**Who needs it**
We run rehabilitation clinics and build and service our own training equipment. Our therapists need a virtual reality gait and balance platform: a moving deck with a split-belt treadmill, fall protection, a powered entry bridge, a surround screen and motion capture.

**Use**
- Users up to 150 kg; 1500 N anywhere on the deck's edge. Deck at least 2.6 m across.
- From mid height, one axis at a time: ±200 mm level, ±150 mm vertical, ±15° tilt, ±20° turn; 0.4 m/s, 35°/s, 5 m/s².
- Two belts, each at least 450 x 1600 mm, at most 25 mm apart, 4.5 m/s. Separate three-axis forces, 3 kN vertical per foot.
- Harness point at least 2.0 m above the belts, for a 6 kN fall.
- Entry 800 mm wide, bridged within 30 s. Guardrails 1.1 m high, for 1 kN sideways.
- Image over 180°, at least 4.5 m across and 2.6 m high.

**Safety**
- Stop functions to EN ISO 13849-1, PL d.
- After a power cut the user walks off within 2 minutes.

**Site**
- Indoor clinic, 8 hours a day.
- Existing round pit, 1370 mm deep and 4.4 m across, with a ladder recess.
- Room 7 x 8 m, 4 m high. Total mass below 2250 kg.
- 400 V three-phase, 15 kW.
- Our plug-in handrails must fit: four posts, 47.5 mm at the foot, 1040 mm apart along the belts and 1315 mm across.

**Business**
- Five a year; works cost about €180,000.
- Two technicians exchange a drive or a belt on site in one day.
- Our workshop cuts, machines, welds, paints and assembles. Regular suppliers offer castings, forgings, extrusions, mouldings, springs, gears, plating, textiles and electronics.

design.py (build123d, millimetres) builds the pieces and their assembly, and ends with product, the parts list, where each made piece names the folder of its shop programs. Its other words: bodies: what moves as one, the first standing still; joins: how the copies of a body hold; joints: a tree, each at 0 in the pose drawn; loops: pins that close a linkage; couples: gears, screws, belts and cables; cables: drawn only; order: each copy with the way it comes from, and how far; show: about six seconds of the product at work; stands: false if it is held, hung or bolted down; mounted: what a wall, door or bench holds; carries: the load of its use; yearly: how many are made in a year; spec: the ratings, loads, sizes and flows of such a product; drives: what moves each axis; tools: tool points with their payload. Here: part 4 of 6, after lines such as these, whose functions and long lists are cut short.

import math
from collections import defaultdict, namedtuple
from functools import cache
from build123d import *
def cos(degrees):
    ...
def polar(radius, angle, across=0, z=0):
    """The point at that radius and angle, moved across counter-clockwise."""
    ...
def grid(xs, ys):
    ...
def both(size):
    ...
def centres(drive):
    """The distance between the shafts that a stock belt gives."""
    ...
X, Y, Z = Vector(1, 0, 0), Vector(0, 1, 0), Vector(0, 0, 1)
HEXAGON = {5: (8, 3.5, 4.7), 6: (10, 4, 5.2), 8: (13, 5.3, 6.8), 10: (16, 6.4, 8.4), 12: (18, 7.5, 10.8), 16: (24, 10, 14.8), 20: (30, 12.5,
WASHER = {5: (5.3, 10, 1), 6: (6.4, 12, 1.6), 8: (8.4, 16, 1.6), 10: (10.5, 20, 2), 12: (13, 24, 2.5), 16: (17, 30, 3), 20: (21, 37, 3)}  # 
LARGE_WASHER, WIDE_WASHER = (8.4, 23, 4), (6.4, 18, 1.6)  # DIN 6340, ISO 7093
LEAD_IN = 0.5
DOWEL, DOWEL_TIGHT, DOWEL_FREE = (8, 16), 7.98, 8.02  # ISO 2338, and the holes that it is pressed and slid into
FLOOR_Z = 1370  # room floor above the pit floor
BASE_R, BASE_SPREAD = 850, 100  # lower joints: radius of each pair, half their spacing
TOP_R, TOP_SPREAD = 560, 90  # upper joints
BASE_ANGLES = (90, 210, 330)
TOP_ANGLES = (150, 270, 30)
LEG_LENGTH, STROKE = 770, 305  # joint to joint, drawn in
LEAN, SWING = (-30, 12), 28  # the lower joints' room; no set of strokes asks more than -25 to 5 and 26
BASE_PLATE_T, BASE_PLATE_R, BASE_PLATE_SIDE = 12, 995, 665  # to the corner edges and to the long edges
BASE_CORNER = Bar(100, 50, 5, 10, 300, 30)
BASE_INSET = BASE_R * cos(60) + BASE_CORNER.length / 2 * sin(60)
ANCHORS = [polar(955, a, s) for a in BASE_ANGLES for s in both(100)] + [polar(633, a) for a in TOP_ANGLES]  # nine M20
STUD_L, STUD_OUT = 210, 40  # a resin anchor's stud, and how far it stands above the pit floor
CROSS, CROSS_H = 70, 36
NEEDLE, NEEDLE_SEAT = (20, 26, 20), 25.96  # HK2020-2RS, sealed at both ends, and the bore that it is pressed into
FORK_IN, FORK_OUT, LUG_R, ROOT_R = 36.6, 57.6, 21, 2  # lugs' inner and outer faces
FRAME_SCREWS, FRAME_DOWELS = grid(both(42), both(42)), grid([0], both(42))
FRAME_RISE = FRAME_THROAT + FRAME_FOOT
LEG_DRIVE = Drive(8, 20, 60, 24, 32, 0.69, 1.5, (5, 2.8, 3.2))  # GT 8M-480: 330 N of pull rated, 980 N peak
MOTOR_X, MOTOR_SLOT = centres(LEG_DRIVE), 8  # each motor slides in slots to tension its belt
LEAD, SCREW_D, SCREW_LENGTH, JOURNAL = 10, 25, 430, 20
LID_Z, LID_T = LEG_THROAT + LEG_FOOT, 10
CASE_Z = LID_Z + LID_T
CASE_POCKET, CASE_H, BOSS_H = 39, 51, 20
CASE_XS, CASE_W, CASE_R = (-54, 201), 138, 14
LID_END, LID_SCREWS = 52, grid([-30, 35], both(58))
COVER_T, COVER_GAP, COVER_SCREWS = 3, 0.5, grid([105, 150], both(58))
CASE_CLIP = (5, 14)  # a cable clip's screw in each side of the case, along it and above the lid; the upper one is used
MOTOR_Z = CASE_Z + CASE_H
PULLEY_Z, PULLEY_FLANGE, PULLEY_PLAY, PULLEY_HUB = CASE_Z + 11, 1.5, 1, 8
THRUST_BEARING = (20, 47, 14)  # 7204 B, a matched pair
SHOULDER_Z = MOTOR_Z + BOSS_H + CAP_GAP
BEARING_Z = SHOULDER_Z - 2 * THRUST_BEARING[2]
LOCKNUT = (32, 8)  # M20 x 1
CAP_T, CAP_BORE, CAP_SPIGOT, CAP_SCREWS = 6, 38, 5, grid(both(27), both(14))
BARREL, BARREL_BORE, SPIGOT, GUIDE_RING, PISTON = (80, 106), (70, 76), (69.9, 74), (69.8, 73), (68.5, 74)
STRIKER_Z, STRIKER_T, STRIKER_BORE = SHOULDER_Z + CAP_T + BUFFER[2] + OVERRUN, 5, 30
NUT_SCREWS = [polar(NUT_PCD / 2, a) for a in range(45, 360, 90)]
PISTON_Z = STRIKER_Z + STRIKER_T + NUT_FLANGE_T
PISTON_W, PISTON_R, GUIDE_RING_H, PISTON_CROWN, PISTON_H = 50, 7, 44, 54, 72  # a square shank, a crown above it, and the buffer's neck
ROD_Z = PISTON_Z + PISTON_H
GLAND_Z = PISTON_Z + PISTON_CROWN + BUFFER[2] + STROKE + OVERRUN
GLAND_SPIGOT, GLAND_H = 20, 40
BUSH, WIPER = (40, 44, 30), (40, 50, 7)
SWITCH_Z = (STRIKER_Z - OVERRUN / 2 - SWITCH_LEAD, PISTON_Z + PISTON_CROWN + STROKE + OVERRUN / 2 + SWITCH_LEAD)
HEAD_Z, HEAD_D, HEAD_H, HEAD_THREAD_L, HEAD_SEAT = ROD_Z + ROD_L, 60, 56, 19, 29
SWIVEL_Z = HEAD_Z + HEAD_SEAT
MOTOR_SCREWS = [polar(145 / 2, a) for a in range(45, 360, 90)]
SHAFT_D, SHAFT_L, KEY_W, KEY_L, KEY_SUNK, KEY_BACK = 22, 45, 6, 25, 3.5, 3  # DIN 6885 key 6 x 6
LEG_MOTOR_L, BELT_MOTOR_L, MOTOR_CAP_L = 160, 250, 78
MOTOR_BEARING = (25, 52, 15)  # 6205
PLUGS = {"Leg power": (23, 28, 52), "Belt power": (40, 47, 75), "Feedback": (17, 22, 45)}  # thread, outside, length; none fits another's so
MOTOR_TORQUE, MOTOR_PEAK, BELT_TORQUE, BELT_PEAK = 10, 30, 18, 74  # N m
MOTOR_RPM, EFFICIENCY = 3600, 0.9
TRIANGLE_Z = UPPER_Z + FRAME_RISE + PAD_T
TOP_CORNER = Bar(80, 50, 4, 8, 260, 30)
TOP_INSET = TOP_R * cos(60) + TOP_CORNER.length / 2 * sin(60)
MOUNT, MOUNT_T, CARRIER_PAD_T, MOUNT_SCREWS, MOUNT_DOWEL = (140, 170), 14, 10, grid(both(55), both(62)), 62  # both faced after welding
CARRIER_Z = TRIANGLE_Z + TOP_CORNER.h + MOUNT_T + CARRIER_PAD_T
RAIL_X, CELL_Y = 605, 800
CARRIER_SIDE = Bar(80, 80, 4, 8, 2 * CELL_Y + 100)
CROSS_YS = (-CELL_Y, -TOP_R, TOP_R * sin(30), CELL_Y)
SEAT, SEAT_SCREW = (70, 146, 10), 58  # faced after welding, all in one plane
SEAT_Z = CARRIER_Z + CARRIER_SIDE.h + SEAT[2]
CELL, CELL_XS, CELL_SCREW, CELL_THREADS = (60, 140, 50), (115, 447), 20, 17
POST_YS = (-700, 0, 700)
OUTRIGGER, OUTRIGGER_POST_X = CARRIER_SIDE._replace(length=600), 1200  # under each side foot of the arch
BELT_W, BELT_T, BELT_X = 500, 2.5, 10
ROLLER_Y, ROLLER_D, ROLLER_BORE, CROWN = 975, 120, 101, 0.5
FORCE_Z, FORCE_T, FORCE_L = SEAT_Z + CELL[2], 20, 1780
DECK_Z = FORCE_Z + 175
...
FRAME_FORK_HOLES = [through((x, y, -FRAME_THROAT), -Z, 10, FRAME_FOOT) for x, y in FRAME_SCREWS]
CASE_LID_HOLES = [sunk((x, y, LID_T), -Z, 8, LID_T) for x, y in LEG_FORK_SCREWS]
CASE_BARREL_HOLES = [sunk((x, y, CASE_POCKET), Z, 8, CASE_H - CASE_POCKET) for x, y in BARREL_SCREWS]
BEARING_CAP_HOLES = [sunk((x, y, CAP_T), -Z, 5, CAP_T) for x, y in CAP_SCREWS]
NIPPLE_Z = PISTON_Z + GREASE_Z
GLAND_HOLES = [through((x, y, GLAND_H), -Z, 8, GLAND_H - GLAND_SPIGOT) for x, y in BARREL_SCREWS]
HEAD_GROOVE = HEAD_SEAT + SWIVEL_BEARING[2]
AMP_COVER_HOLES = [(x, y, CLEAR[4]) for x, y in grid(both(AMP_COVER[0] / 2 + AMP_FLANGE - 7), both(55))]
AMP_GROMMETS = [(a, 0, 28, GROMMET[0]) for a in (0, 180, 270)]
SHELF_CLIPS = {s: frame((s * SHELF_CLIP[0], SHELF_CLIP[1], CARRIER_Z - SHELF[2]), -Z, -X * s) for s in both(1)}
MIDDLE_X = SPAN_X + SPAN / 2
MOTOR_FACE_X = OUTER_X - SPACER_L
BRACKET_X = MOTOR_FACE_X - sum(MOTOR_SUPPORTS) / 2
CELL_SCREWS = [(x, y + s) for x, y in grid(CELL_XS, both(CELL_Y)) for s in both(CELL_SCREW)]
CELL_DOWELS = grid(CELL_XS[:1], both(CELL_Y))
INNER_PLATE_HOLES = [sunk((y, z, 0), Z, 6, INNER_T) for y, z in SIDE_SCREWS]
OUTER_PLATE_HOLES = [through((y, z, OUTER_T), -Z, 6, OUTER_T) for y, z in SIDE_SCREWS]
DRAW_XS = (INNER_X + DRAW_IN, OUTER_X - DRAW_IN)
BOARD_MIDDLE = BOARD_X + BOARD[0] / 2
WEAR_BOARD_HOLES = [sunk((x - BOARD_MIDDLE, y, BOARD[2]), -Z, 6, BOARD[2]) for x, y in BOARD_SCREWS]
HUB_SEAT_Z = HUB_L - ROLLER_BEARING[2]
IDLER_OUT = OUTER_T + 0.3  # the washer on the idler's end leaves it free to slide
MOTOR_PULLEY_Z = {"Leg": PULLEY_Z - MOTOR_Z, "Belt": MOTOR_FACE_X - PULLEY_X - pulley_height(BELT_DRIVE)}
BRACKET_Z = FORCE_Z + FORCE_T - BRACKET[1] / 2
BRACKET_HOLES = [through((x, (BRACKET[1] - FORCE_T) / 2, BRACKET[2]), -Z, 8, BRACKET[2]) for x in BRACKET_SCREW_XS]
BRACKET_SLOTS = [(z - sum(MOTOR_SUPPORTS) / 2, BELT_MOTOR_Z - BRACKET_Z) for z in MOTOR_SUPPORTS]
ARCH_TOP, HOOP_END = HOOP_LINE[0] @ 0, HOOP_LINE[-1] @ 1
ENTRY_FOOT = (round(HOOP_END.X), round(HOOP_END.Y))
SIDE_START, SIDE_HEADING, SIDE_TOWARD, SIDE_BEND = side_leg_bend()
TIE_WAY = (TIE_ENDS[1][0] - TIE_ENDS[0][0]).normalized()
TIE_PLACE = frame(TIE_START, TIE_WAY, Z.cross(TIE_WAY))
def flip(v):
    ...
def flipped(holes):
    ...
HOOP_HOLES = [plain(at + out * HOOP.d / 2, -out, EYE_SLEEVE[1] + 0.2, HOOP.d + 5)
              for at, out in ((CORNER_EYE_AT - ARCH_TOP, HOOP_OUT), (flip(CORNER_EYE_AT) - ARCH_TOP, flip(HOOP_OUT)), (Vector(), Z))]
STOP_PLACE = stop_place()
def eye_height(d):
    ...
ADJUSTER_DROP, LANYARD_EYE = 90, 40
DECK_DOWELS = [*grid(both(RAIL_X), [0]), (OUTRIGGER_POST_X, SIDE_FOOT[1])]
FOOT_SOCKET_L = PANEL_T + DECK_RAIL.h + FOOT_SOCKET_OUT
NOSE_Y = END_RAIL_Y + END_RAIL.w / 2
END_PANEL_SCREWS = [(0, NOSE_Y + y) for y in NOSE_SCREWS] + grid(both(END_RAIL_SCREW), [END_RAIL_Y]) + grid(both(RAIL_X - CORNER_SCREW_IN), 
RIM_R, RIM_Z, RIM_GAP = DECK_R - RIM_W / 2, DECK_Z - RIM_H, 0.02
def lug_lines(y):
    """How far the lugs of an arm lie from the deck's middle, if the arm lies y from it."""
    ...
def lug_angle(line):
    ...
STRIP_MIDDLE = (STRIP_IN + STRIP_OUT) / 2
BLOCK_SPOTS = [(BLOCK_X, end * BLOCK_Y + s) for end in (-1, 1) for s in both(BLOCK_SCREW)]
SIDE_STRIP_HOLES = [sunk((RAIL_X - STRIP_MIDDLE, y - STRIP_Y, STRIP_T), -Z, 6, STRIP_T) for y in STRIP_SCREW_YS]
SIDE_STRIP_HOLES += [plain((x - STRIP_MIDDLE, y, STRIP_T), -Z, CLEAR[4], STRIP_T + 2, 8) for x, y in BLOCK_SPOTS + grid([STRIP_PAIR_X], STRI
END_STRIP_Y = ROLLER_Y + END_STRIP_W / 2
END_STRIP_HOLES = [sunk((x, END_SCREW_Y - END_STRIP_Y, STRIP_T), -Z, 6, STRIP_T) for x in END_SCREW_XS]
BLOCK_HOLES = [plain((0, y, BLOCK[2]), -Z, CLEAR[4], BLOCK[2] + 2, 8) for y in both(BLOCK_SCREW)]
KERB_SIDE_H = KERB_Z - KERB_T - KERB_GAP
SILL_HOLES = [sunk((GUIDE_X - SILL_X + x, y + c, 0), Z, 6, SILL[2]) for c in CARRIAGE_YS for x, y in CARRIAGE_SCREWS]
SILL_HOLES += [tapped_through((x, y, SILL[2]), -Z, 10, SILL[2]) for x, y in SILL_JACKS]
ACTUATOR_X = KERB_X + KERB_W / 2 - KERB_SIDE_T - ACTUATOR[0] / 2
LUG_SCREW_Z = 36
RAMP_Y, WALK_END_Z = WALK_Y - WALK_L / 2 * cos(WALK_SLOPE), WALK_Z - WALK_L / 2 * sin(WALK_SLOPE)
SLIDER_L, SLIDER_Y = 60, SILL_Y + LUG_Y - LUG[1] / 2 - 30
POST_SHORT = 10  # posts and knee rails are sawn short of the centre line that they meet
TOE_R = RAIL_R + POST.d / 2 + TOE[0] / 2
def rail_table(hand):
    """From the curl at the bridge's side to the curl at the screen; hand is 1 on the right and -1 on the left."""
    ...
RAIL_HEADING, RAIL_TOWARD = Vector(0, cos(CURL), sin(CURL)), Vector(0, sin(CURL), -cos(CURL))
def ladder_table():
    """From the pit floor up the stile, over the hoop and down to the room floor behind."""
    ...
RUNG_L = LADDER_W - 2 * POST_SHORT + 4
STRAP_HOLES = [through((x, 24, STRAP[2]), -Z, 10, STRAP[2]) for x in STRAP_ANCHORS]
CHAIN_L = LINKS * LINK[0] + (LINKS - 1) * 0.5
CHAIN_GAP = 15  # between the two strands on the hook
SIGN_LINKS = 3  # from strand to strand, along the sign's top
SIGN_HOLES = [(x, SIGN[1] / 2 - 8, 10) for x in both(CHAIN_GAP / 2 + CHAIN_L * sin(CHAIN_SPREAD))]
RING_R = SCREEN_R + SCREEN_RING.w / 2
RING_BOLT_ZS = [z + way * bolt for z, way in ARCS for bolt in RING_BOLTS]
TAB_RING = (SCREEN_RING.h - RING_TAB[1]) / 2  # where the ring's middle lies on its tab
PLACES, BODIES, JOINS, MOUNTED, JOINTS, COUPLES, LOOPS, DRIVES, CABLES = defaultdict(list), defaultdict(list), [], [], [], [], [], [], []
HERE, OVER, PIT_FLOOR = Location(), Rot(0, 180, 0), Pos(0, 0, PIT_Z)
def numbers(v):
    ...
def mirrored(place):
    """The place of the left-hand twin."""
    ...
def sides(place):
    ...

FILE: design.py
class Bench:
    """Pieces that are put together one after another. Places and ways are given in the bench's own frame."""

    def __init__(self, body, at=HERE, steps=None):
        self.body, self.at, self.steps = body, at, [] if steps is None else steps

    def moved(self, place=HERE, body=None):
        return Bench(body or self.body, self.at * place, self.steps)

    def aside(self, place=HERE, body=None):
        """A bench of its own for a sub-assembly, which fit() brings in."""
        return Bench(body or self.body, self.at * place)

    def point(self, *at):
        return (self.at * Pos(*at)).position

    def spot(self, *at):
        """The same point in the product's frame."""
        return numbers(PIT_FLOOR.position + self.point(*at))

    def way(self, way):
        return self.point(Vector(way)) - self.at.position

    def copy(self, piece, place=HERE, body=None):
        PLACES[piece].append(PIT_FLOOR * self.at * place)
        name = f"{piece}-{len(PLACES[piece])}"
        BODIES[body or self.body].append(name)
        return name

    def step(self, names, way=Z, travel=200):
        """way is a direction, a list of straight moves, or how a soft piece is laid in place."""
        if isinstance(way, str):
            how = {"in_place": way}
        elif isinstance(way, list):
            how = {"path": [numbers(self.way(move)) for move in way]}
        else:
            how = {"from": numbers(self.way(way)), "travel": travel}
        self.steps.append({"put": names} | (how if self.steps else {}))
        return names

    def put(self, piece, place=HERE, way=Z, travel=200, body=None, **joins):
        name = self.step([self.copy(piece, place, body)], way, travel)[0]
        for kind, others in joins.items():
            join(name, others, kind)
        return name

    def unit(self, parts, way=Z, travel=200):
        """The parts of one bought unit, each as (piece, place, body)."""
        return self.step([self.copy(*part) for part in parts], way, travel)

    def fit(self, name, bench, way=Z, travel=200):
        self.steps.append({"group": name, "steps": bench.steps})
        self.step(["@" + name], way, travel)

    def screws(self, screw, holes, washer=None, path=None):
        """One screw in each hole, given as (mouth, way in); those that go the same way go in one step."""
        rows, names = defaultdict(list), []
        for at, along, *_ in holes:
            rows[tuple(numbers(-Vector(along)))].append(frame(Vector(at), -Vector(along)))
        length = float(screw.split("x")[-1])
        for way, places in rows.items():
            if washer:
                self.step([self.copy(washer, place) for place in places], way, 20)
            lift = Pos(0, 0, washer_size(washer)[2] if washer else 0)
            names += self.step([self.copy(screw, place * lift) for place in places], path or way, length + 10)
        return names

    def nuts(self, spots, *stack):
        """Washers and nuts, given as (piece, height), one on another at each (point, way out)."""
        lift = 0
        for piece, height in stack:
            for at, out in spots:
                self.put(piece, frame(Vector(at) + out * lift, out), out, 30)
            lift += height

    def dowel(self, at, into, way=Z):
        """Pressed in by half its length; way is the side that it stands out on."""
        self.put("Dowel", frame(Vector(at) - way * DOWEL[1] / 2, way), way, 20, press=into)

    def anchors(self, size, length, spots, z, washer=True):
        MOUNTED.extend(self.screws(f"Anchor bolt M{size}x{length}", downward(spots, z), f"Washer M{size}" if washer else None))

    def hook_on(self, eye, eye_place, hook, gate, size, gate_way):
        """The eye goes into the snap hook that hangs from it, while the gate is held open."""
        name = self.put(eye, eye_place, [-Z * 1.4 * size[3], gate_way * 60], linked=hook)
        self.steps[-1]["aside"] = {gate: numbers(self.way(gate_way.cross(Z) * 5 * size[3]))}
        return name

    def hinge(self, name, on, axis, at=(0, 0, 0), moves=None, **more):
        JOINTS.append({"name": name, "type": "hinge", "on": on, "moves": moves or name, "at": self.spot(at), "axis": numbers(self.way(axis))} | more)

    def along(self, *spots):
        """Points of a cable's way on this bench's body; a spot is a point, or a point and a direction."""
        return [[self.body, self.spot(spot[0]), numbers(self.way(spot[1]))] if len(spot) == 2 else [self.body, self.spot(spot)] for spot in map(tuple, spots)]


def join(name, others, kind):
    JOINS.extend([name, other, kind] for other in ([others] if isinstance(others, str) else others))


def washer_size(name):
    return LARGE_WASHER if name.startswith("Large") else WASHER[int(name.split("M")[-1])]


def downward(spots, z):
    return [((x, y, z), -Z) for x, y, *_ in spots]


def upward(spots, z):
    return [((x, y, z), Z) for x, y, *_ in spots]


def cable(d, finish, points):
    CABLES.append({"d": d, "finish": finish, "through": points})


def bearing(name, place, outer_body, inner_body):
    return [(name + " outer ring", place, outer_body), (name + " inner ring", place, inner_body)]


def hexagon_frame(bench, corner, beam, corner_angles, radius, inset, z, **joins):
    """Three corner bars and three beams, mitred and welded."""
    corners = [bench.put(corner, Rot(0, 0, a - 90) * Pos(0, radius, z), **joins) for a in corner_angles]
    beams = [bench.put(beam, Rot(0, 0, a - 30) * Pos(0, inset, z), **joins) for a in corner_angles]
    for k, name in enumerate(beams):
        join(name, [corners[k], corners[(k + 1) % 3]], "weld")
    return corners, beams


def fit_board(bench, board, size, at, z, turn=0):
    spots = board_holes(size, at)
    bench.step([bench.copy("Standoff", Pos(x, y, z)) for x, y in spots], Z, 30)
    bench.put(board, Pos(*at, z + STANDOFF) * Rot(0, 0, turn))
    bench.screws("Cap screw M3x6", downward(spots, z + STANDOFF + PCB_T))


def wall_place(hole, size=BOX):
    return wall_plane(hole[0], size).location * Pos(hole[1], hole[2])


def wall_screws(holes, size=BOX):
    return [(wall_place(hole, size).position, polar(-1, hole[0])) for hole in holes]


def fit_grommets(bench, holes, size):
    for hole in holes:
        bench.put("Grommet", wall_place(hole, size) * Pos(0, 0, -SHEET_T), polar(1, hole[0]), 20)


def fit_clip(bench, kind, place):
    seat = bench.moved(place)
    seat.put(f"{kind} clip", travel=40)
    seat.screws("Cap screw M6x12", downward([(0, 0)], CLIP_LEGS))


def fit_in_wall(box, piece, d, holes):
    """A gland or a socket, with its nut inside."""
    for hole in holes:
        wall = box.moved(wall_place(hole))
        wall.put(piece, travel=40)
        wall.put(f"Socket nut M{d}", Pos(0, 0, -SHEET_T) * OVER, -Z, 25)


def lay_base(site):
    plate_name = site.put("Base plate")
    corners, _ = hexagon_frame(site, "Base corner", "Base beam", BASE_ANGLES, BASE_R, BASE_INSET, BASE_PLATE_T + BASE_CORNER.h / 2, weld=plate_name)
    pads = [site.put("Base pad", place, weld=corner) for place, corner in zip(BASE_PADS, corners)]
    site.put("Loom post", Pos(0, LOOM_POST_Y, BASE_PLATE_T), weld=plate_name)
    MOUNTED.append(plate_name)
    MOUNTED.extend(site.step([site.copy("Anchor stud", Pos(p + Z * STUD_OUT)) for p in ANCHORS], Z, STUD_L + 20))
    for piece, z in (("Washer M20", BASE_PLATE_T), ("Nut M20", BASE_PLATE_T + WASHER[20][2])):
        site.step([site.copy(piece, Pos(p + Z * z)) for p in ANCHORS])

    box = site.moved(Pos(0, 0, BASE_PLATE_T))
    box.put("Drive box", travel=300)
    for name, (_, spots) in GEAR.items():
        box.step([box.copy(name, Pos(x, y, SHEET_T)) for x, y in spots], Z, 300)
    box.screws("Cap screw M5x12", downward(UNIT_SCREWS, SHEET_T + 3))
    box.put("Earth bar", Pos(*EARTH_BAR_AT, SHEET_T), travel=300)
    box.screws("Cap screw M5x20", downward(EARTH_BAR_SCREWS, SHEET_T + EARTH_BAR[2]))
    fit_earth_screw(box.moved(wall_place(BOX_EARTH_HOLE)))
    for kind, holes in CABLE_HOLES.items():
        fit_in_wall(box, f"{kind} gland", GLANDS[kind][0], holes)
    for kind, holes in SOCKET_HOLES.items():
        fit_in_wall(box, f"{kind} socket", SOCKETS[kind][0], holes)
    box.step([box.copy("Fan", wall_place((90, x, FAN_Z)) * Pos(0, 0, -SHEET_T) * OVER) for x in FAN_XS], [-Y * 5, Z * 250])
    box.screws("Tapping screw 4.8x19", wall_screws(FAN_SCREWS))
    lid = box.aside(Pos(0, 0, BOX[2] + 2 * SHEET_T) * OVER)
    lid.put("Drive box lid")
    fit_earth_screw(lid.moved(Pos(*LID_EARTH) * OVER))
    box.fit("box lid", lid)
    box.screws("Tapping screw 4.2x9.5", wall_screws(LID_FIXINGS, BOX_LID))
    box.put("Braking resistor", Pos(0, RESISTOR_Y, 0), travel=300)
    box.screws("Cap screw M5x12", downward(RESISTOR_SCREWS, 3))
    for place in BASE_CLIPS:
        fit_clip(site, "Leg", place)
    for place in POST_CLIPS.values():
        fit_clip(site, "Loom", place)
    return pads


def fit_earth_screw(sheet):
    """The sheet's outer face lies on z = 0; the lead's eye goes under the nut inside."""
    sheet.screws("Cap screw M5x12", downward([(0, 0)], 0))
    sheet.nuts([(-Z * SHEET_T, -Z)], ("Washer M5", WASHER[5][2]), ("Nut M5", HEXAGON[5][2]))


def fit_fork(bench, piece, axis, way=Z):
    """A fork with a needle bearing pressed into each lug."""
    fork = bench.put(piece, way=way)
    for out in (axis, -axis):
        bench.put("Needle bearing", frame(out * (FORK_OUT - LEAD_IN - NEEDLE[2]), out), out, 20, press=fork)
    return fork


def fit_frame_fork(bench, place, name, pad):
    for x, y in FRAME_DOWELS:
        bench.moved(place).dowel((x, y, -FRAME_RISE), pad)
    fork = bench.aside(place)
    fit_fork(fork, "Frame fork", X)
    bench.moved(place).fit(name, fork)
    bench.moved(place).screws("Cap screw M10x30", FRAME_FORK_HOLES)


def fit_trunnions(bench, axis, washer_way):
    for out in (axis, -axis):
        bench.put("Thrust washer", frame(out * CROSS / 2, out), washer_way, 45)
        bench.put("Trunnion", frame(out * CROSS / 2, out), out, 50)


def key_place(shaft, z0):
    return frame((shaft / 2 - KEY_SUNK, 0, z0 + KEY_BACK + KEY_L / 2), X, Z)


def fit_motor_pulley(bench, kind, drive):
    """The bench is the rotor's, with its key on +x."""
    bench.put("Key", key_place(SHAFT_D, -SHAFT_L), X, 20)
    z = MOTOR_PULLEY_Z[kind]
    pulley = bench.put(f"{kind} motor pulley", Pos(0, 0, z), -Z, 60)
    bench.screws("Set screw M5x8", [((0, SHAFT_D / 2 + 8, z + pulley_height(drive) + PULLEY_HUB / 2), -Y)])
    return pulley


def fit_plugs(motor, kind, length):
    """Gives the point where each plug's cable leaves it."""
    sockets = motor_sockets(kind, length)
    motor.step([motor.copy(f"{plug} plug", Pos(at) * OVER) for plug, at in sockets], -Z, 20)
    return [at - Z * PLUGS[plug][2] for plug, at in sockets]


def lay_leg(site, k, pad):
    n = k + 1
    cross, barrel, screw, rotor, ram, swivel, top = (f"{part} {n}" for part in ("cross", "barrel", "screw", "rotor", "rod", "swivel", "top cross"))
    leg = site.aside(LEGS[k].location, barrel)
    turn = Rot(0, 0, tooth_angle(LEG_DRIVE, False))

    case = leg.put("Belt case", Pos(0, 0, CASE_Z))
    for z in (BEARING_Z, BEARING_Z + THRUST_BEARING[2]):
        leg.unit(bearing("Thrust bearing", Pos(0, 0, z), barrel, screw), Z, 60)
    cap = leg.put("Bearing cap", Pos(0, 0, SHOULDER_Z))
    leg.moved(Pos(0, 0, SHOULDER_Z)).screws("Sunk screw M5x16", BEARING_CAP_HOLES)
    leg.put("Buffer", Pos(0, 0, SHOULDER_Z + CAP_T), press=cap)

    piston = leg.aside(Pos(0, 0, PISTON_Z), ram)
    crown = piston.put("Piston")
    piston.put("Guide ring", way=-Z, travel=60)
    piston.put("Buffer", Pos(0, 0, PISTON_CROWN), Z, 40, press=crown)
    spindle = leg.aside(body=ram)
    ball_screw, ball_nut = spindle.unit([("Ball screw", turn * Pos(0, 0, SHOULDER_Z), screw), ("Ball nut", Pos(0, 0, PISTON_Z), ram)])
    spindle.fit(f"piston {n}", piston, Z, 420)
    spindle.put("Striker", Pos(0, 0, STRIKER_Z), -Z, 130)
    spindle.screws("Sunk screw M6x30", upward(NUT_SCREWS, STRIKER_Z))
    spindle.put("Rod", Pos(0, 0, ROD_Z), Z, 340)
    leg.fit(f"spindle {n}", spindle, Z, 130)

    leg.put("Barrel", Pos(0, 0, MOTOR_Z), Z, 560)
    leg.moved(Pos(0, 0, CASE_Z)).screws("Sunk screw M8x30", CASE_BARREL_HOLES)
    gland = leg.aside(Pos(0, 0, GLAND_Z))
    body = gland.put("Gland")
    gland.put("Rod bush", way=-Z, press=body)
    gland.put("Wiper", Pos(0, 0, GLAND_H - WIPER[2]), press=body)
    leg.fit(f"gland {n}", gland, Z, 100)
    leg.moved(Pos(0, 0, GLAND_Z)).screws("Cap screw M8x40", GLAND_HOLES)
    port = leg.moved(frame((-BARREL[0] / 2, 0, NIPPLE_Z), -X))
    port.put("Washer M6", travel=20)
    port.put("Grease nipple", Pos(0, 0, WASHER[6][2]), travel=20)
    leg.step([leg.copy("Limit switch", frame((-BARREL[0] / 2, 0, z), -X)) for z in SWITCH_Z], -X, 30)

    upper_side = math.copysign(1, LEGS[k].y_dir.Z)
    seat = Pos(MOTOR_X, 0, MOTOR_Z)
    frame_turn, rotor_turn = Rot(0, 0, 90 - 90 * upper_side), Rot(0, 0, tooth_angle(LEG_DRIVE, True))
    motor, end = leg.aside(seat), LEG_MOTOR_L
    housing, shaft, *_ = motor.unit([
        ("Leg motor housing", frame_turn, barrel), ("Leg motor rotor", rotor_turn, rotor), ("Leg motor stator", HERE, barrel),
        *bearing("Motor bearing", Pos(0, 0, 2), barrel, rotor), *bearing("Motor bearing", Pos(0, 0, end - 3 - MOTOR_BEARING[2]), barrel, rotor),
        ("Leg motor brake", Pos(0, 0, end), barrel), ("Leg motor encoder", Pos(0, 0, end + 43), barrel), ("Leg motor cap", Pos(0, 0, end), barrel)])
    small = fit_motor_pulley(motor.moved(rotor_turn, rotor), "Leg", LEG_DRIVE)
    leg.fit(f"leg motor {n}", motor, Z, 600)
    belt = leg.put("Leg belt", Pos(0, 0, PULLEY_Z + PULLEY_FLANGE + PULLEY_PLAY), "wound")

    # With the motor slid in, the belt hangs slack on its pulley and takes the screw's; then the motor is drawn out and clamped.
    shaft_end = leg.moved(turn, screw)
    shaft_end.put("Key", key_place(JOURNAL, PULLEY_Z), [X * 8, -Z * 60])
    large = shaft_end.put("Screw pulley", Pos(0, 0, PULLEY_Z), -Z, 60)
    shaft_end.put("Locknut", Pos(0, 0, PULLEY_Z - LOCKNUT[1]), -Z, 30)
    leg.moved(seat).screws("Cap screw M8x30", upward(MOTOR_SCREWS, CASE_POCKET - CASE_H), "Large washer M8")

    foot = leg.aside()
    fit_fork(foot, "Leg fork", Y)
    foot.put("Case lid", Pos(0, 0, LID_Z))
    foot.moved(Pos(0, 0, LID_Z)).screws("Sunk screw M8x25", CASE_LID_HOLES)
    leg.fit(f"leg foot {n}", foot, -Z)
    leg.screws("Cap screw M8x25", upward(LID_SCREWS, LID_Z))
    leg.put("Belt cover", Pos(0, 0, CASE_Z - COVER_T), -Z, 40)
    leg.screws("Cap screw M5x12", upward(COVER_SCREWS, CASE_Z - COVER_T))
    clip = frame((CASE_CLIP[0], upper_side * CASE_W / 2, CASE_Z + CASE_CLIP[1]), Y * upper_side, Z)
    fit_clip(leg, "Leg", clip)

    pin = leg.aside(Pos(0, 0, SWIVEL_Z), swivel)
    pin.put("Swivel pin")
    pin.unit(bearing("Swivel bearing", HERE, ram, swivel), -Z, 40)
    pin.put("Locknut", Pos(0, 0, -LOCKNUT[1]), -Z, 30)
    head = leg.aside(Pos(0, 0, HEAD_Z), ram)
    head.put("Rod head")
    head.fit(f"swivel {n}", pin, Z, 60)
    head.put("Circlip", Pos(0, 0, HEAD_GROOVE), Z, 40)
    leg.fit(f"rod head {n}", head, Z, 40)
    tip = leg.aside(Pos(0, 0, LEG_LENGTH) * OVER, swivel)
    fit_fork(tip, "Leg fork", Y)
    leg.fit(f"leg tip {n}", tip, Z, 40)

    for body, place in ((cross, HERE), (top, Pos(0, 0, LEG_LENGTH) * OVER)):
        joint = leg.moved(place, body)
        joint.put("Cross", way=-Z, travel=60)
        joint.put("Grease nipple", Pos(0, 0, -CROSS_H / 2) * OVER, -Z, 20)
        fit_trunnions(joint, Y, -Z)
    outlets = fit_plugs(leg.moved(seat * frame_turn), "Leg", LEG_MOTOR_L)

    fit_frame_fork(site, LOWER_FORKS[k], f"lower fork {n}", pad)
    site.fit(f"leg {n}", leg, Z, 200)
    fit_trunnions(site.moved(LEGS[k].location, cross), X, Y * upper_side)

    far = (0, 0, LEG_LENGTH)
    leg.hinge(f"lean {n}", "base", X * upper_side, moves=cross, range=list(LEAN))
    leg.hinge(f"swing {n}", cross, Y, moves=barrel, range=list(both(SWING)))
    JOINTS.append({"name": f"leg {n}", "type": "slide", "on": barrel, "moves": ram, "at": leg.spot(0, 0, GLAND_Z),
                   "axis": numbers(leg.way(Z)), "range": [0, STROKE]})
    leg.hinge(screw, barrel, Z, (0, 0, BEARING_Z))
    leg.hinge(rotor, barrel, Z, (MOTOR_X, 0, MOTOR_Z))
    leg.hinge(f"twist {n}", ram, Z, (0, 0, SWIVEL_Z), swivel)
    leg.hinge(f"top swing {n}", swivel, Y, far, top)
    if k == 0:
        leg.hinge("top lean 1", top, X, far, "deck")
    else:
        LOOPS.extend({"between": [top, "deck"], "at": leg.spot(x, 0, LEG_LENGTH), "axis": numbers(leg.way(X))}
                     for x in both((FORK_IN + FORK_OUT) / 2))
    COUPLES.append({"follows": screw, "drive": f"leg {n}", "ratio": -360 / LEAD, "between": [ball_screw, ball_nut], "unit": True})
    COUPLES.append({"follows": rotor, "drive": screw, "between": [small, large], "belt": belt})
    ratio = LEG_DRIVE.large / LEG_DRIVE.small
    newtons = ratio * 2 * math.pi / (LEAD / 1000) * EFFICIENCY
    DRIVES.append({"joint": f"leg {n}", "by": [housing, shaft], "rated": round(MOTOR_TORQUE * newtons, -2), "peak": round(MOTOR_PEAK * newtons, -2),
                   "speed": MOTOR_RPM / 60 / ratio * LEAD, "brake": True})
    return leg, upper_side, clip, [(seat * frame_turn * Pos(p)).position for p in outlets]


def lay_triangle(site):
    top = site.aside(body="deck")
    corners, beams = hexagon_frame(top, "Triangle corner", "Triangle beam", TOP_ANGLES, TOP_R, TOP_INSET, TRIANGLE_Z + TOP_CORNER.h / 2)
    pads = []
    for place, (x, y), corner in zip(TOP_PADS, MOUNTS, corners):
        pads.append(top.put("Top pad", place, -Z, weld=corner))
        mount = top.put("Triangle mount", Pos(x, y, TRIANGLE_Z + TOP_CORNER.h), weld=corner)
        top.dowel((x, y + MOUNT_DOWEL, CARRIER_Z - CARRIER_PAD_T), mount)
    for k, place in enumerate(UPPER_FORKS):
        fit_frame_fork(top, place, f"upper fork {k + 1}", pads[(k // 2 - k % 2) % 3])
    site.fit("triangle", top)
    for k, leg in enumerate(LEGS):
        joint = site.moved(leg.location * Pos(0, 0, LEG_LENGTH), f"top cross {k + 1}")
        outward = leg.to_local_coords(leg.origin + polar(1000, TOP_ANGLES[(k // 2 - k % 2) % 3]))
        fit_trunnions(joint, X, [-Y * math.copysign(150, leg.y_dir.Z), outward])

def lay_carrier(site):
    carrier, z = site.aside(body="deck"), CARRIER_Z + CARRIER_SIDE.h / 2
    rails = [carrier.put("Carrier side", Pos(x, 0, z) * Rot(0, 0, 90)) for x in both(RAIL_X)]
    crosses = {y: carrier.put("Carrier cross", Pos(0, y, z), weld=rails) for y in CROSS_YS}
    for x, y in MOUNTS:
        carrier.put("Carrier pad", Pos(x, y, CARRIER_Z) * OVER, -Z, weld=crosses[min(CROSS_YS, key=lambda c: abs(c - y))])
    seat_z, seats = SEAT_Z - SEAT[2], {}
    for x, y in grid([s * x for s in (1, -1) for x in CELL_XS], both(CELL_Y)):
        seats[x, y] = carrier.put("Seat", Pos(x, y, seat_z), weld=crosses[y])
    for x, y in grid(both(RAIL_X), POST_YS):
        seats[x, y] = carrier.put("Seat", Pos(x, y, seat_z) * Rot(0, 0, 90), weld=rails[x > 0])
    for s in both(1):
        arm = carrier.put("Outrigger", Pos(s * (RAIL_X + (CARRIER_SIDE.w + OUTRIGGER.length) / 2), SIDE_FOOT[1], z), weld=rails[s > 0])
        seats[s * OUTRIGGER_POST_X, SIDE_FOOT[1]] = carrier.put("Seat", Pos(s * OUTRIGGER_POST_X, SIDE_FOOT[1], seat_z), weld=arm)
    for x, y in [(s * x, y) for s in both(1) for x, y in CELL_DOWELS] + DECK_DOWELS:
        carrier.dowel((x, y, SEAT_Z), seats[x, y])
    shelf = carrier.moved(Pos(0, SHELF_Y, CARRIER_Z - SHELF[2]))
    shelf.put("Amplifier shelf", way=-Z, weld=crosses[CROSS_YS[2]])
    shelf.screws("Cap screw M5x12", upward([SHELF_EARTH], 0), "Washer M5")
    for place in SHELF_CLIPS.values():
        fit_clip(carrier, "Loom", place)
    for x in AMP_XS:
        fit_board(shelf, "Amplifier board", AMP_BOARD, (x, AMP_Y - SHELF_Y), SHELF[2], 180 * (x < 0))
    lid = Pos(0, AMP_Y, CARRIER_Z + AMP_COVER[2]) * OVER
    cover = carrier.aside(lid)
    cover.put("Amplifier cover")
    fit_grommets(cover, AMP_GROMMETS, AMP_COVER)
    carrier.fit("amplifier cover", cover)
    carrier.screws("Button screw M4x6", downward([(x, y + AMP_Y) for x, y, _ in AMP_COVER_HOLES], CARRIER_Z + SHEET_T))
    site.fit("carrier", carrier)
    site.moved(body="deck").screws("Bolt M12x25", downward([(x + a, y + b) for x, y in MOUNTS for a, b in MOUNT_SCREWS], CARRIER_Z), "Washer M12")


def lay_roller(half, name, y, axle_piece, turn=HERE):
    roller = half.aside(frame((0, y, ROLLER_Z), X, -Y))
    roller.put(axle_piece)
    ends = [Pos(0, 0, BELT_X), Pos(0, 0, BELT_X + BELT_W) * OVER]
    for end in ends:
        roller.moved(end).unit(bearing("Roller bearing", Pos(0, 0, HUB_SEAT_Z), name, "deck"), -Z, 80)
    drum = roller.moved(turn, name)
    shell = drum.put("Roller shell", Pos(0, 0, SHELL_X), Z, 560)
    for end in ends:
        drum.moved(end).put("Roller hub", way=-Z, travel=80, press=shell)
    roller.hinge(name, "deck", -Z, (0, 0, SHELL_X + SHELL_L / 2))
    return roller, shell


def lay_treadmill(site, side, place):
    half = site.aside(place, "deck")
    drive_roller, idler, rotor = (f"{side} {part}" for part in ("belt", "idler", "belt rotor"))
    half.put("Force plate", Pos(MIDDLE_X, 0, FORCE_Z))
    for x, y in grid(CELL_XS, both(CELL_Y)):  # all four the same way round, as their bridges are summed in pairs
        place_of_cell = Pos(x, y, SEAT_Z) * Rot(0, 0, 180)
        if (x, y) in CELL_DOWELS:
            cell = half.aside(place_of_cell)
            cell.dowel((0, 0, CELL[2]), cell.put("Load cell"))
            half.fit(f"{side} cell {y}", cell, -Z)
        else:
            half.put("Load cell", place_of_cell, -Z)
    half.screws("Cap screw M10x35", downward(CELL_SCREWS, FORCE_Z + FORCE_T), "Washer M10")
    inner, outer = (half.moved(frame((x, 0, ROLLER_Z), X, Y)) for x in (INNER_X, OUTER_X))
    inner.put("Inner plate", way=-Z)
    for y in BED_YS:
        half.put("Bed bar", Pos(MIDDLE_X, y, BED_Z))
    inner.screws("Sunk screw M6x20", INNER_PLATE_HOLES[:-2])
    bed = Pos(BOARD_MIDDLE, 0, BED_Z + BED_BAR[1] / 2)
    board = half.aside(bed)
    core = board.put("Wear board")
    for piece in ("Wide facing", "Narrow facing"):
        board.put(piece, Pos(0, 0, BOARD[2]), glue=core)
    half.fit(f"{side} board", board)
    half.moved(bed).screws("Sunk screw M6x30", WEAR_BOARD_HOLES)
    bracket = half.moved(frame((BRACKET_X, FORCE_L / 2, BRACKET_Z), Y, -X))
    bracket.put("Motor bracket", travel=60)
    bracket.screws("Cap screw M8x35", BRACKET_HOLES)

    wheel_turn = Rot(0, 0, 90 + tooth_angle(BELT_DRIVE, False))
    roller, drive_shell = lay_roller(half, drive_roller, ROLLER_Y, "Drive axle", wheel_turn)
    wheel = roller.moved(wheel_turn * Pos(0, 0, PULLEY_X), drive_roller)
    large = wheel.put("Roller pulley", travel=80)
    wheel.screws("Cap screw M6x25", downward(PULLEY_SCREWS, PULLEY_SEAT))
    half.fit(f"{side} drive roller", roller, X, 600)
    roller, idler_shell = lay_roller(half, idler, -ROLLER_Y, "Idler axle")
    links = [half.aside(frame((x, -ROLLER_Y - DRAW_EYE, ROLLER_Z), X * s, -Z * s)) for x, s in ((INNER_X, 1), (OUTER_X, -1))]
    for link in links:
        link.put("Draw link")
        link.screws(f"Bolt M{DRAW_D}x{DRAW_L}", [((0, DRAW_LINK[2], DRAW_IN), -Y)])
    half.fit(f"{side} inner link", links[0], X, 100)
    half.fit(f"{side} idler", roller, X, 600)
    walking_belt = half.put("Walking belt", frame((BELT_X, 0, ROLLER_Z), X, Y), "wound")  # slack, so that its strip rides over the rollers
    half.fit(f"{side} outer link", links[1], X, 100)
    half.put("Tension bar", Pos(MIDDLE_X, TENSION_Y, ROLLER_Z), -Y, 60)
    inner.screws("Sunk screw M6x20", INNER_PLATE_HOLES[-2:])

    train = frame((PULLEY_X, ROLLER_Y, ROLLER_Z), X, -Z)
    seat = train * Pos(centres(BELT_DRIVE), 0, MOTOR_FACE_X - PULLEY_X) * Rot(180, 0, 0)
    frame_turn, rotor_turn = Rot(0, 0, -90), Rot(0, 0, -tooth_angle(BELT_DRIVE, True))
    motor = half.aside(seat)
    case, shaft = motor.unit([("Belt motor case", frame_turn, "deck"), ("Belt motor rotor", rotor_turn, rotor)])
    small = fit_motor_pulley(motor.moved(rotor_turn, rotor), "Belt", BELT_DRIVE)
    half.fit(f"{side} belt motor", motor, -Z)
    belt = half.put("Roller belt", train * Pos(0, 0, PULLEY_FLANGE + PULLEY_PLAY), "wound")
    mount = half.moved(seat)
    mount.step([mount.copy("Motor spacer", Pos(p) * OVER) for p in MOTOR_SCREWS], -Z, 100)
    outer.put("Outer plate")
    outer.screws("Cap screw M6x25", OUTER_PLATE_HOLES)
    mount.screws("Cap screw M8x80", upward(MOTOR_SCREWS, -SPACER_L - OUTER_T), "Washer M8")
    bracket.screws("Bolt M8x35", upward(BRACKET_SLOTS, 0), "Large washer M8")
    outer.screws("Bolt M8x20", [((ROLLER_Y, 0, OUTER_T), -Z), ((-ROLLER_Y, 0, IDLER_OUT), -Z)], "Large washer M8")
    half.nuts([((x, TENSION_Y - BED_BAR[0] / 2, ROLLER_Z), -Y) for x in DRAW_XS],
              (f"Washer M{DRAW_D}", WASHER[DRAW_D][2]), (f"Nut M{DRAW_D}", HEXAGON[DRAW_D][2]), (f"Thin nut M{DRAW_D}", 0))
    outlets = fit_plugs(half.moved(seat * frame_turn), "Belt", BELT_MOTOR_L)
    site.fit(f"{side} treadmill", half, Z, 400)
    for end in both(1):
        spots = grid(CELL_XS, [end * CELL_Y + y for y in both(SEAT_SCREW)])
        site.moved(place, "deck").screws("Cap screw M10x25", upward(spots, SEAT_Z - SEAT[2]), path=[-Z * 120, Y * end * 900])

    motor.hinge(rotor, "deck", Z)
    COUPLES.append({"follows": idler, "drive": drive_roller, "between": [idler_shell, drive_shell], "belt": walking_belt})
    COUPLES.append({"follows": rotor, "drive": drive_roller, "between": [small, large], "belt": belt})
    ratio = BELT_DRIVE.large / BELT_DRIVE.small
    DRIVES.append({"joint": drive_roller, "by": [case, shaft], "rated": round(BELT_TORQUE * ratio * EFFICIENCY), "peak": round(BELT_PEAK * ratio * EFFICIENCY),
                   "speed": round(math.degrees(BELT_SPEED / (ROLLER_D / 2 + BELT_T))), "brake": True})
    return [(place * seat * frame_turn * Pos(p)).position for p in outlets]


def lay_arch(deck):
    arch = deck.aside()
    hoop = arch.put("Arch hoop", Pos(ARCH_TOP))
    *corners, middle = [frame(ARCH_TOP + h.at + h.along * (HOOP.d + EYE_SLEEVE[2]) / 2, h.along, Y.cross(h.along)) for h in HOOP_HOLES]
    for place in (*corners, middle):
        arch.moved(place).put("Eye sleeve", Pos(0, 0, -EYE_SLEEVE[2]), Z, 60, weld=hoop)
    for (hand, leg_place), (_, tie_place), x in zip(sides(Pos(SIDE_START)), sides(TIE_PLACE), (1, -1)):
        across = TIE_WAY if x > 0 else flip(TIE_WAY)
        tie = arch.put(f"{hand} arch tie", tie_place, across, 60, weld=hoop)
        leg = arch.put(f"{hand} arch leg", leg_place, across, 100, weld=[hoop, tie])
        for (foot_x, foot_y), tube in ((ENTRY_FOOT, hoop), (SIDE_FOOT, leg)):
            arch.put("Arch foot", Pos(x * foot_x, foot_y, DECK_Z), -Z, 40, weld=tube)
        if hand == "Left":
            arch.moved(STOP_PLACE).put("Stop pad", travel=40, weld=leg)
    for place in corners:
        arch.moved(place).put("Eye bolt M12", travel=80)
    hook_z = middle.position.Z - eye_height(12) - EYE_BOLTS[12][3] / 2
    rope_z = hook_z - HOOK[0] + 0.45
    upper, lower = Pos(0, 0, hook_z) * Rot(0, 0, 90), Pos(LANYARD_X, 0, rope_z - ADJUSTER_DROP - LANYARD_L + 0.5)
    rope = arch.aside()
    hook, gate, *_ = rope.unit([("Carabiner", upper), ("Carabiner gate", upper), ("Lanyard", Pos(0, 0, rope_z)),
                                ("Rope tail", Pos(TAIL_X, 0, rope_z - ADJUSTER_DROP)), ("Carabiner", lower), ("Carabiner gate", lower)])
    rope.hook_on("Eye bolt M12", middle, hook, gate, HOOK, Y)
    arch.fit("lanyard", rope, -Z, 80)
    for place in (*corners, middle):
        arch.moved(place).nuts([(-Z * EYE_SLEEVE[2], -Z)], ("Washer M12", WASHER[12][2]), ("Stop nut M12", 0))
    deck.fit("arch", arch)
    feet = [(s * x, y) for s in (1, -1) for x, y in (ENTRY_FOOT, SIDE_FOOT)]
    deck.screws(f"Bolt M16x{FOOT_BOLT_L}", upward(feet, DECK_Z - FOOT_SOCKET_L), "Washer M16")  # 180 N m, with threadlocker
    for (hand, place), (_, tie_place) in zip(sides(Pos(0, 0, DECK_Z)), sides(TIE_PLACE)):
        for part, at in (("entry", place), ("side", place), ("tie", tie_place)):
            deck.put(f"{hand} {part} sleeve", at, "wound")

    station = deck.moved(STOP_PLACE * Pos(0, 0, STOP_PAD_T))
    station.unit([("Stop box", HERE), ("Stop button", Pos(0, STOP_BUTTON_Y, STOP_BOX[2]))], travel=60)
    station.screws("Cap screw M4x8", downward(STOP_SCREWS, STOP_WALL), path=[Z * (STOP_BOX[2] + 20)])
    return station


def lay_deck(site):
    deck = site.aside(body="deck")
    rails, rim_screws = [deck.put("Deck rail", Pos(x, 0, FRAME_Z) * Rot(0, 0, 90)) for x in both(RAIL_X)], []

    def post(x, y, turn, under):
        stand = deck.moved(Pos(x, y, SEAT_Z) * Rot(0, 0, turn))
        tube = stand.put("Deck post", frame((0, 0, POST_FOOT_T + DECK_POST.length / 2), Y, Z), -Z, weld=under)
        stand.put("Post foot", Pos(0, 0, POST_FOOT_T) * OVER, -Z, weld=tube)

    def lugs(bench, arm, y):
        """Beside an arm that runs along the bench's x, y from the middle."""
        for line in lug_lines(y):
            lug = bench.moved(Pos(polar(RIM_SCREW_R, lug_angle(line), 0, RIM_Z - RIM_LUG[2])))
            lug.put("Rim lug", way=Y * math.copysign(1, line - y), travel=40, weld=arm)
            rim_screws.append((lug.point(0, 0, 0), Z))

    for s, rail in zip(both(1), rails):
        end = deck.moved(Rot(0, 0, 90 - 90 * s))
        end_rail = end.put("End rail", Pos(0, END_RAIL_Y, FRAME_Z), weld=rails)
        nose = end.put("Nose arm", Pos(0, NOSE_Y + NOSE_ARM.length / 2, FRAME_Z) * Rot(0, 0, 90), weld=end_rail)
        for turn, arm, y in ((90, nose, 0), (90, rail, -RAIL_X), (-90, rail, RAIL_X)):
            lugs(end.moved(Rot(0, 0, turn)), arm, y)
        arms = {}
        for piece, bar, ys in (("Long arm", LONG_ARM, (0, -SIDE_FOOT[1])), ("Mid arm", MID_ARM, both(MID_ARM_Y)), ("Short arm", SHORT_ARM, [-ENTRY_FOOT[1]]),
                               ("Side arm", LONG_ARM, [SIDE_FOOT[1]]), ("Entry arm", SHORT_ARM, [ENTRY_FOOT[1]])):
            for y in ys:
                arms[piece] = end.put(piece, Pos(ARM_X + bar.length / 2, s * y, FRAME_Z), weld=rail)
                if y:
                    lugs(end, arms[piece], s * y)
        for piece, (x, y) in (("Side arm", SIDE_FOOT), ("Entry arm", ENTRY_FOOT)):
            deck.put("Foot socket", Pos(s * x, y, DECK_Z), weld=arms[piece])
        for x, y in HANDRAIL_HOLES:
            deck.put("Handrail socket", Pos(s * x, y, PANEL_Z - DECK_RAIL.h), X * s, 60, weld=rail)
        for y in POST_YS:
            post(s * RAIL_X, y, 90, rail)
        post(s * OUTRIGGER_POST_X, SIDE_FOOT[1], 0, arms["Side arm"])
    for piece in ("Front panel", "Rear panel"):
        deck.put(piece, Pos(0, 0, PANEL_Z))
        deck.put(piece, Pos(0, 0, DECK_Z) * OVER)
    deck.screws("Tapping screw 4.8x19", upward(grid(both(ARM_X + ARM_SCREW), (*both(SIDE_FOOT[1]), *both(MID_ARM_Y))), PANEL_Z - DECK_RAIL.wall))
    for turn in (0, 90, 180, 270):
        deck.put("Rim" if turn % 180 else "Side rim", Pos(0, 0, RIM_Z + RIM_H / 2) * Rot(0, 0, turn), travel=60)
    deck.screws("Sunk screw M6x30", rim_screws)
    site.fit("deck", deck, Z, 400)
    for s in both(1):
        spots = grid([s * RAIL_X + x for x in both(SEAT_SCREW)], POST_YS)
        site.moved(body="deck").screws("Cap screw M10x25", upward(spots, SEAT_Z - SEAT[2]), path=[-Z * 120, X * s * 1100])
        spots = grid([s * OUTRIGGER_POST_X], [SIDE_FOOT[1] + y for y in both(SEAT_SCREW)])
        site.moved(body="deck").screws("Cap screw M10x25", upward(spots, SEAT_Z - SEAT[2]))


def lay_border(deck):
    """The end panels, with their strips bolted on, go in after the treadmill, and lift out again for its service."""
    for turn in (0, 180):
        end = deck.moved(Rot(0, 0, turn))
        hatch = end.aside(Pos(0, 0, PANEL_Z))
        hatch.put("End panel")
        strip = hatch.moved(Pos(0, END_STRIP_Y, PANEL_T))
        strip.put("End strip")
        strip.screws("Sunk screw M6x30", END_STRIP_HOLES)
        hatch.nuts([((x, END_SCREW_Y, 0), -Z) for x in END_SCREW_XS], ("Wide washer M6", WIDE_WASHER[2]), ("Nut M6", 0))
        end.fit(f"end panel {turn}", hatch)
        end.screws("Tapping screw 4.8x19", upward(END_PANEL_SCREWS, PANEL_Z - DECK_RAIL.wall))
    for s, turn in ((1, 0), (-1, 180)):
        strip = deck.moved(Pos(s * STRIP_MIDDLE, STRIP_Y, DECK_Z) * Rot(0, 0, turn))
        strip.put("Side strip")
        strip.screws("Sunk screw M6x30", SIDE_STRIP_HOLES[:len(STRIP_SCREW_YS)])
        block = deck.moved(Pos(s * BLOCK_X, STRIP_Y - BLOCK_Y, DECK_Z + STRIP_T))
        block.put("Border block")
        block.screws("Wood screw 4x40", BLOCK_HOLES)
        spots = BLOCK_SPOTS[2:] + grid([STRIP_PAIR_X], STRIP_PAIR_YS)
        deck.screws("Wood screw 4x20", downward([(s * x, STRIP_Y + y) for x, y in spots], DECK_Z + STRIP_T))
        deck.put("Deck plug", Pos(s * PLUG_AT[0], PLUG_AT[1], DECK_Z), snap=f"Front panel-{1 + (s < 0)}")


def fit_tube_plugs(bench, edges, rail, hand=1):
    for at, way in ((edges[0] @ 0, -(edges[0] % 0)), (edges[-1] @ 1, edges[-1] % 1)):
        at, way = (at, way) if hand > 0 else (flip(at), flip(way))
        bench.put("Tube plug", frame(at, way), way, 20, press=rail)


def lay_barrier(post, eye):
    """The eye bolt in the left entry post, with the hooks, chains and sign that hang from it. The small hook, at the white
    strand's end, is parked in the large one; taken across to the right post's eye, it closes the entry."""
    hang = Pos(0, -eye_height(8), -EYE_BOLTS[8][3] / 2)
    barrier, (length, _, wide, _) = post.aside(hang), CHAIN_HOOK
    top = wide / 2 - length - math.sqrt((wide / 2) ** 2 - (CHAIN_GAP / 2) ** 2) + CHAIN_SEAT
    z = top - CHAIN_L * cos(CHAIN_SPREAD) - SIGN_HOLES[0][1] - SIGN_HOLES[0][2] / 2 + SIGN_SEAT
    hook, gate = barrier.unit([("Chain hook",), ("Chain hook gate",)])
    barrier.hook_on("Eye bolt M8", hang.inverse() * eye, hook, gate, CHAIN_HOOK, X)
    red, white = (Pos(s * CHAIN_GAP / 2, 0, top) * Rot(0, -s * CHAIN_SPREAD, 0) * Rot(0, 0, 90) for s in (-1, 1))
    small = barrier.unit([("Small hook", white), ("Small hook gate", white)], [Z * 25, X * 60])
    barrier.steps[-1]["aside"] = {gate: numbers(barrier.way(-Y * 30))}
    join(small[0], hook, "linked")
    sign = barrier.put("Sign", frame((0, SIGN[2] / 2, z), -Y, X), -Y)
    strands = [barrier.put("Red chain", red, "threaded", linked=[hook, sign])]
    strands.append(barrier.put("White chain", white, "threaded", linked=[small[0], sign]))
    span = SIGN_LINKS * (LINK[0] + 0.5) - 0.5
    across = frame((span / 2, -(LINK[1] + LINK[2]) / 2, z + (SIGN[1] + LINK[2]) / 2), X, Y)
    barrier.put("Sign chain", across, "threaded", linked=strands)
    post.fit("barrier", barrier, -Y, 30)


def lay_bridge(site):
    floor = site.moved(Pos(0, BRIDGE_Y, FLOOR_Z))
    bridge = floor.aside(body="bridge")
    rail_z = SILL[2] - SILL_LANE[1] + CARRIAGE[2]
    tops, inner_sides = [], []
    for (hand, place), s in zip(sides(Pos(KERB_X, 0, KERB_Z - KERB_T)), (1, -1)):
        tops.append(bridge.put(f"{hand} kerb top", place))
        top, z = tops[-1], KERB_GAP + KERB_SIDE_H / 2
        under = bridge.moved(Pos(s * GUIDE_X, GUIDE_Y, rail_z + RAIL_SEAT[2]))
        beam = under.put("Guide beam", Pos(0, 0, GUIDE_BEAM.h / 2) * Rot(0, 0, 90), -Z, weld=top)
        under.put("Rail seat", OVER, -Z, weld=beam)
        for out in (-1, 1):
            piece = "Kerb drive side" if s > 0 and out > 0 else "Kerb side"
            x = s * (KERB_X + out * (KERB_W - KERB_SIDE_T) / 2) - KERB_SIDE_T / 2
            wall = bridge.put(piece, frame((x, KERB_SIDE_Y, z), X, Y), -Z, weld=top)
            inner_sides += [wall] if out < 0 else []
        bridge.put("Kerb nose", Pos(s * KERB_X, (KERB_W - KERB_L) / 2, z), -Z, weld=top)
    walk = bridge.moved(Pos(0, WALK_Y, WALK_Z) * Rot(WALK_SLOPE, 0, 0))
    walkway = walk.put("Walkway", way=-Z, weld=inner_sides)
    for y in RIB_YS:
        walk.put("Walkway rib", Pos(0, y, -RIB.h / 2), -Z, weld=[walkway, *inner_sides])
    end = bridge.moved(Pos(0, RAMP_Y, 0))
    ramp_ribs = [end.put("Ramp rib", Pos(x, 0, 0), -Z, weld=walkway) for x in RAMP_RIB_XS]
    end.put("Ramp", weld=ramp_ribs)
    walk.put("Walkway mat", Pos(0, 0, WALK_T), glue=walkway)

    for s in (1, -1):
        guide = bridge.moved(Pos(s * GUIDE_X, GUIDE_Y, rail_z) * OVER)
        *_, front = guide.unit([("Guide rail", HERE, "bridge")] + [("Carriage", Pos(0, SILL_Y + y - GUIDE_Y, 0), "base") for y in CARRIAGE_YS])
        for ys in (RAIL_SCREW_YS[:-1], RAIL_SCREW_YS[-1:]):
            guide.screws("Cap screw M6x25", downward(grid([0], ys), RAIL[1] - 9))
        guide.steps[-1]["aside"] = {front: numbers(guide.way(-Y * CARRIAGE[1]))}  # the front carriage slides off the last hole
    actuator, slider = bridge.unit([("Bridge actuator", Pos(ACTUATOR_X, ACTUATOR_Y, ACTUATOR_Z), "bridge"),
                                    ("Actuator slider", Pos(ACTUATOR_X, SLIDER_Y, ACTUATOR_Z), "base")], -Z)
    bridge.screws("Button screw M8x10", [((KERB_X + KERB_W / 2, ACTUATOR_Y + y, ACTUATOR_Z), -X) for y in both(ACTUATOR_SCREW)])
    for (hand, place), s in zip(sides(Pos(SILL_X, SILL_Y, 0)), (1, -1)):
        sill = bridge.aside(body="base")
        MOUNTED.append(sill.put(f"{hand} sill", place))
        if s > 0:
            sill.put("Drive lug", frame((ACTUATOR_X, SILL_Y + LUG_Y + LUG[1] / 2, SILL[2] + LUG[2] / 2), -Y, X), weld=MOUNTED[-1])
        bridge.fit(f"{hand} sill", sill, -Z)
        holes, seat = SILL_HOLES if s > 0 else flipped(SILL_HOLES), bridge.moved(place, "base")
        seat.screws("Sunk screw M6x18", [h for h in holes if h.sink])
        seat.screws("Set screw M10x12", [h for h in holes if h.tap])
    bridge.moved(body="base").screws("Cap screw M8x25", [((ACTUATOR_X, SILL_Y + LUG_Y + LUG[1] / 2, LUG_SCREW_Z), -Y)])
    floor.fit("bridge", bridge)
    floor.anchors(12, 80, [(s * (SILL_X + x), SILL_Y + y) for s in (1, -1) for x, y in SILL_ANCHORS], SILL[2])

    for s in (1, -1):
        rail = floor.aside(Pos(s * HAND_X, 0, KERB_Z), "bridge")
        posts = []
        for piece, y in zip(("Entry post", "Hand post"), HAND_POST_YS):
            foot = rail.put("Foot", Pos(0, y, 0))
            posts.append(rail.put(piece, Pos(0, y, FOOT[2]), weld=foot))
        rail.put("Hand knee rail", frame((0, HAND_POST_YS[0] + POST_SHORT, HAND_KNEE_Z), Y, -X), Z, 600, weld=posts)
        edges = bend_path(HAND_TABLE, toward=Y)[0]
        bar = rail.moved(Pos(0, HAND_START_Y, HAND_Z - (edges[1] @ 1).Z))
        fit_tube_plugs(bar, edges, bar.put("Handrail", weld=posts))
        post, eye = rail.moved(Pos(0, HAND_POST_YS[0] - POST.d / 2, CHAIN_EYE_Z)), frame((0, 0, 0), -Y, Z)
        if s > 0:
            post.put("Eye bolt M8", eye, -Y, 30)
        else:
            lay_barrier(post, eye)
        floor.fit(f"handrail {s}", rail)
        floor.moved(Pos(s * HAND_X, 0, KERB_Z), "bridge").screws("Cap screw M10x20", downward(grid(both(FOOT_SCREW), HAND_POST_YS), FOOT[2]))

    JOINTS.append({"name": "bridge", "type": "slide", "on": "base", "moves": "bridge", "at": floor.spot(0, SILL_Y, rail_z),
                   "axis": [0, 1, 0], "range": [0, BRIDGE_TRAVEL]})
    DRIVES.append({"joint": "bridge", "by": [slider, actuator], "rated": 1500, "peak": 1500, "speed": 40, "brake": True})
    return floor


def lay_pit_rail(site, hand, s):
    floor = site.moved(Pos(0, 0, FLOOR_Z))
    rail = floor.aside()
    angles = [s * (POST_ANGLE + k * POST_STEP) - 90 for k in range(4)]
    posts = []
    for a in angles:
        MOUNTED.append(rail.put("Foot", Rot(0, 0, a) * Pos(RAIL_R, 0, 0)))
        posts.append(rail.put("Rail post", Rot(0, 0, a) * Pos(RAIL_R, 0, FOOT[2]), weld=MOUNTED[-1]))
    first = 0 if s > 0 else 1  # the ladder's way lies between the first two posts on the left
    for k in range(first, 3):
        rail.put("Knee rail", Rot(0, 0, min(angles[k:k + 2])) * Pos(0, 0, KNEE_Z), Z, 600, weld=posts[k:k + 2])
    rail.put("Long toe board" if s > 0 else "Short toe board", Rot(0, 0, min(angles[first:])) * Pos(0, 0, TOE_Z), Z, 1200, weld=posts[first:])
    if s < 0:
        rail.put("Toe plate", Rot(0, 0, angles[0]) * frame((TOE_R - TOE[0] / 2, 0, TOE_Z), X, Y), polar(1, angles[0]), weld=posts[0])
    edges = bend_path(rail_table(1), Vector(), RAIL_HEADING, RAIL_TOWARD)[0]
    place = Rot(0, 0, POST_ANGLE - RAIL_OVER[0] - 90) * Pos(Vector(RAIL_R, 0, RAIL_Z) - edges[2] @ 1)
    bar = rail.moved(place if s > 0 else mirrored(place))
    top = bar.put(f"{hand} top rail", weld=posts)
    fit_tube_plugs(bar, edges, top, s)
    if s < 0:
        rail.put("Head pad", Rot(0, 0, angles[1]) * Pos(0, 0, RAIL_Z), "wound", glue=top)
    else:
        rail.moved(PENDANT_PLACE).put("Pendant", way=Y, clamp=posts[0])
    floor.fit(f"{hand} pit rail", rail, Z, 300)
    floor.anchors(10, 70, [polar(RAIL_R + r, a) for a in angles for r in both(FOOT_SCREW)], FOOT[2], washer=False)


def lay_ladder(site):
    place = Rot(0, 0, LADDER_ANGLE) * Pos(LADDER_R, 0, 0)
    ladder = site.aside(place)
    stiles = [ladder.put("Ladder stile", Pos(0, -LADDER_W / 2, PLUG_DOME))]
    rungs = [ladder.put("Rung", frame((0, -RUNG_L / 2, FLOOR_Z + RUNG.d - k * RUNG_STEP), Y, -X), Y, weld=stiles) for k in range(5)]
    stiles.append(ladder.put("Ladder stile", Pos(0, LADDER_W / 2, PLUG_DOME), Y, weld=rungs))
    straps = [Pos(LADDER_BACK / 2, s * (LADDER_W + STILE.d) / 2, FLOOR_Z) * Rot(0, 0, 90 - 90 * s) for s in (-1, 1)]
    for strap, stile in zip(straps, stiles):
        MOUNTED.append(ladder.moved(strap).put("Ladder strap", way=Y, weld=stile))
    hoop_end = bend_path(ladder_table())[0][-1]
    for y, stile in zip(both(LADDER_W / 2), stiles):
        ladder.put("Ladder plug", Pos(0, y, PLUG_DOME) * frame(hoop_end @ 1, hoop_end % 1), hoop_end % 1, 20, press=stile)
        ladder.put("Ladder plug", Pos(0, y, PLUG_DOME) * OVER, -Z, 20, press=stile)
    site.fit("ladder", ladder, Z, 300)
    for strap in straps:
        site.moved(place * strap).anchors(10, 70, [h.at for h in STRAP_HOLES], STRAP[2], washer=False)

def lay_screen(site):
    """Posts and arcs are painted one by one, and bolted together in the room."""
    floor, posts, rings = site.moved(Pos(0, SCREEN_Y, FLOOR_Z)), [], defaultdict(list)
    for a in SCREEN_ANGLES:
        post, foot = floor.aside(), Rot(0, 0, a) * Pos(SCREEN_R + SCREEN_FOOT[0] / 2, 0, 0)
        MOUNTED.append(post.put("Screen foot", foot))
        middle = polar(SCREEN_R + SCREEN_POST.w / 2, a, 0, SCREEN_FOOT[2] + SCREEN_POST.length / 2)
        posts.append(post.put("Screen post", frame(middle, polar(1, a + 90), Z), weld=MOUNTED[-1]))
        floor.fit(f"screen post {a}", post)
        floor.moved(foot).anchors(10, 70, grid(both(SCREEN_FOOT_SCREW), both(SCREEN_FOOT_SCREW)), SCREEN_FOOT[2], washer=False)
        side = floor.moved(Rot(0, 0, a))
        side.step([side.copy("Crush tube", frame((RING_R, SCREEN_POST.h / 2, z), -Y)) for z in RING_BOLT_ZS], Y, 50)
    for a, b in zip(SCREEN_ANGLES, SCREEN_ANGLES[1:]):
        for z, up in ARCS:
            arc = floor.aside()
            rings[z].append(arc.put("Screen ring", Rot(0, 0, a) * Pos(0, 0, z)))
            for end, s in ((a, 1), (b, -1)):
                inward = polar(s, end + 90)
                arc.put("Ring tab", frame(polar(RING_R, end, s * SCREEN_POST.h / 2, z - up * TAB_RING), inward, (Z * up).cross(inward)), -inward, 20, weld=rings[z][-1])
            floor.fit(f"screen arc {a} {z:.0f}", arc, polar(1, (a + b) / 2))
    for a in SCREEN_ANGLES:
        post, s = floor.moved(Rot(0, 0, a)), 1 if a else -1
        head = SCREEN_POST.h / 2 + (RING_TAB[2] if a % 180 else 0)
        post.screws("Button screw M8x60", [((RING_R, s * head, z), -Y * s) for z in RING_BOLT_ZS])
        post.nuts([((RING_R, -s * (SCREEN_POST.h / 2 + RING_TAB[2]), z), -Y * s) for z in RING_BOLT_ZS], ("Nut M8", 0))
    tapes = [floor.put("Ring tape", Pos(0, 0, z), "tied", glue=rings[z]) for z in RING_ZS]
    tapes += [floor.put("Post tape", Rot(0, 0, a) * Pos(0, 0, sum(RING_ZS) / 2), "tied", glue=post) for a, post in ((0, posts[0]), (180 - POST_TAPE_ANGLE, posts[-1]))]
    floor.put("Screen cloth", Pos(0, 0, SCREEN_H / 2), "tied", sew=tapes)
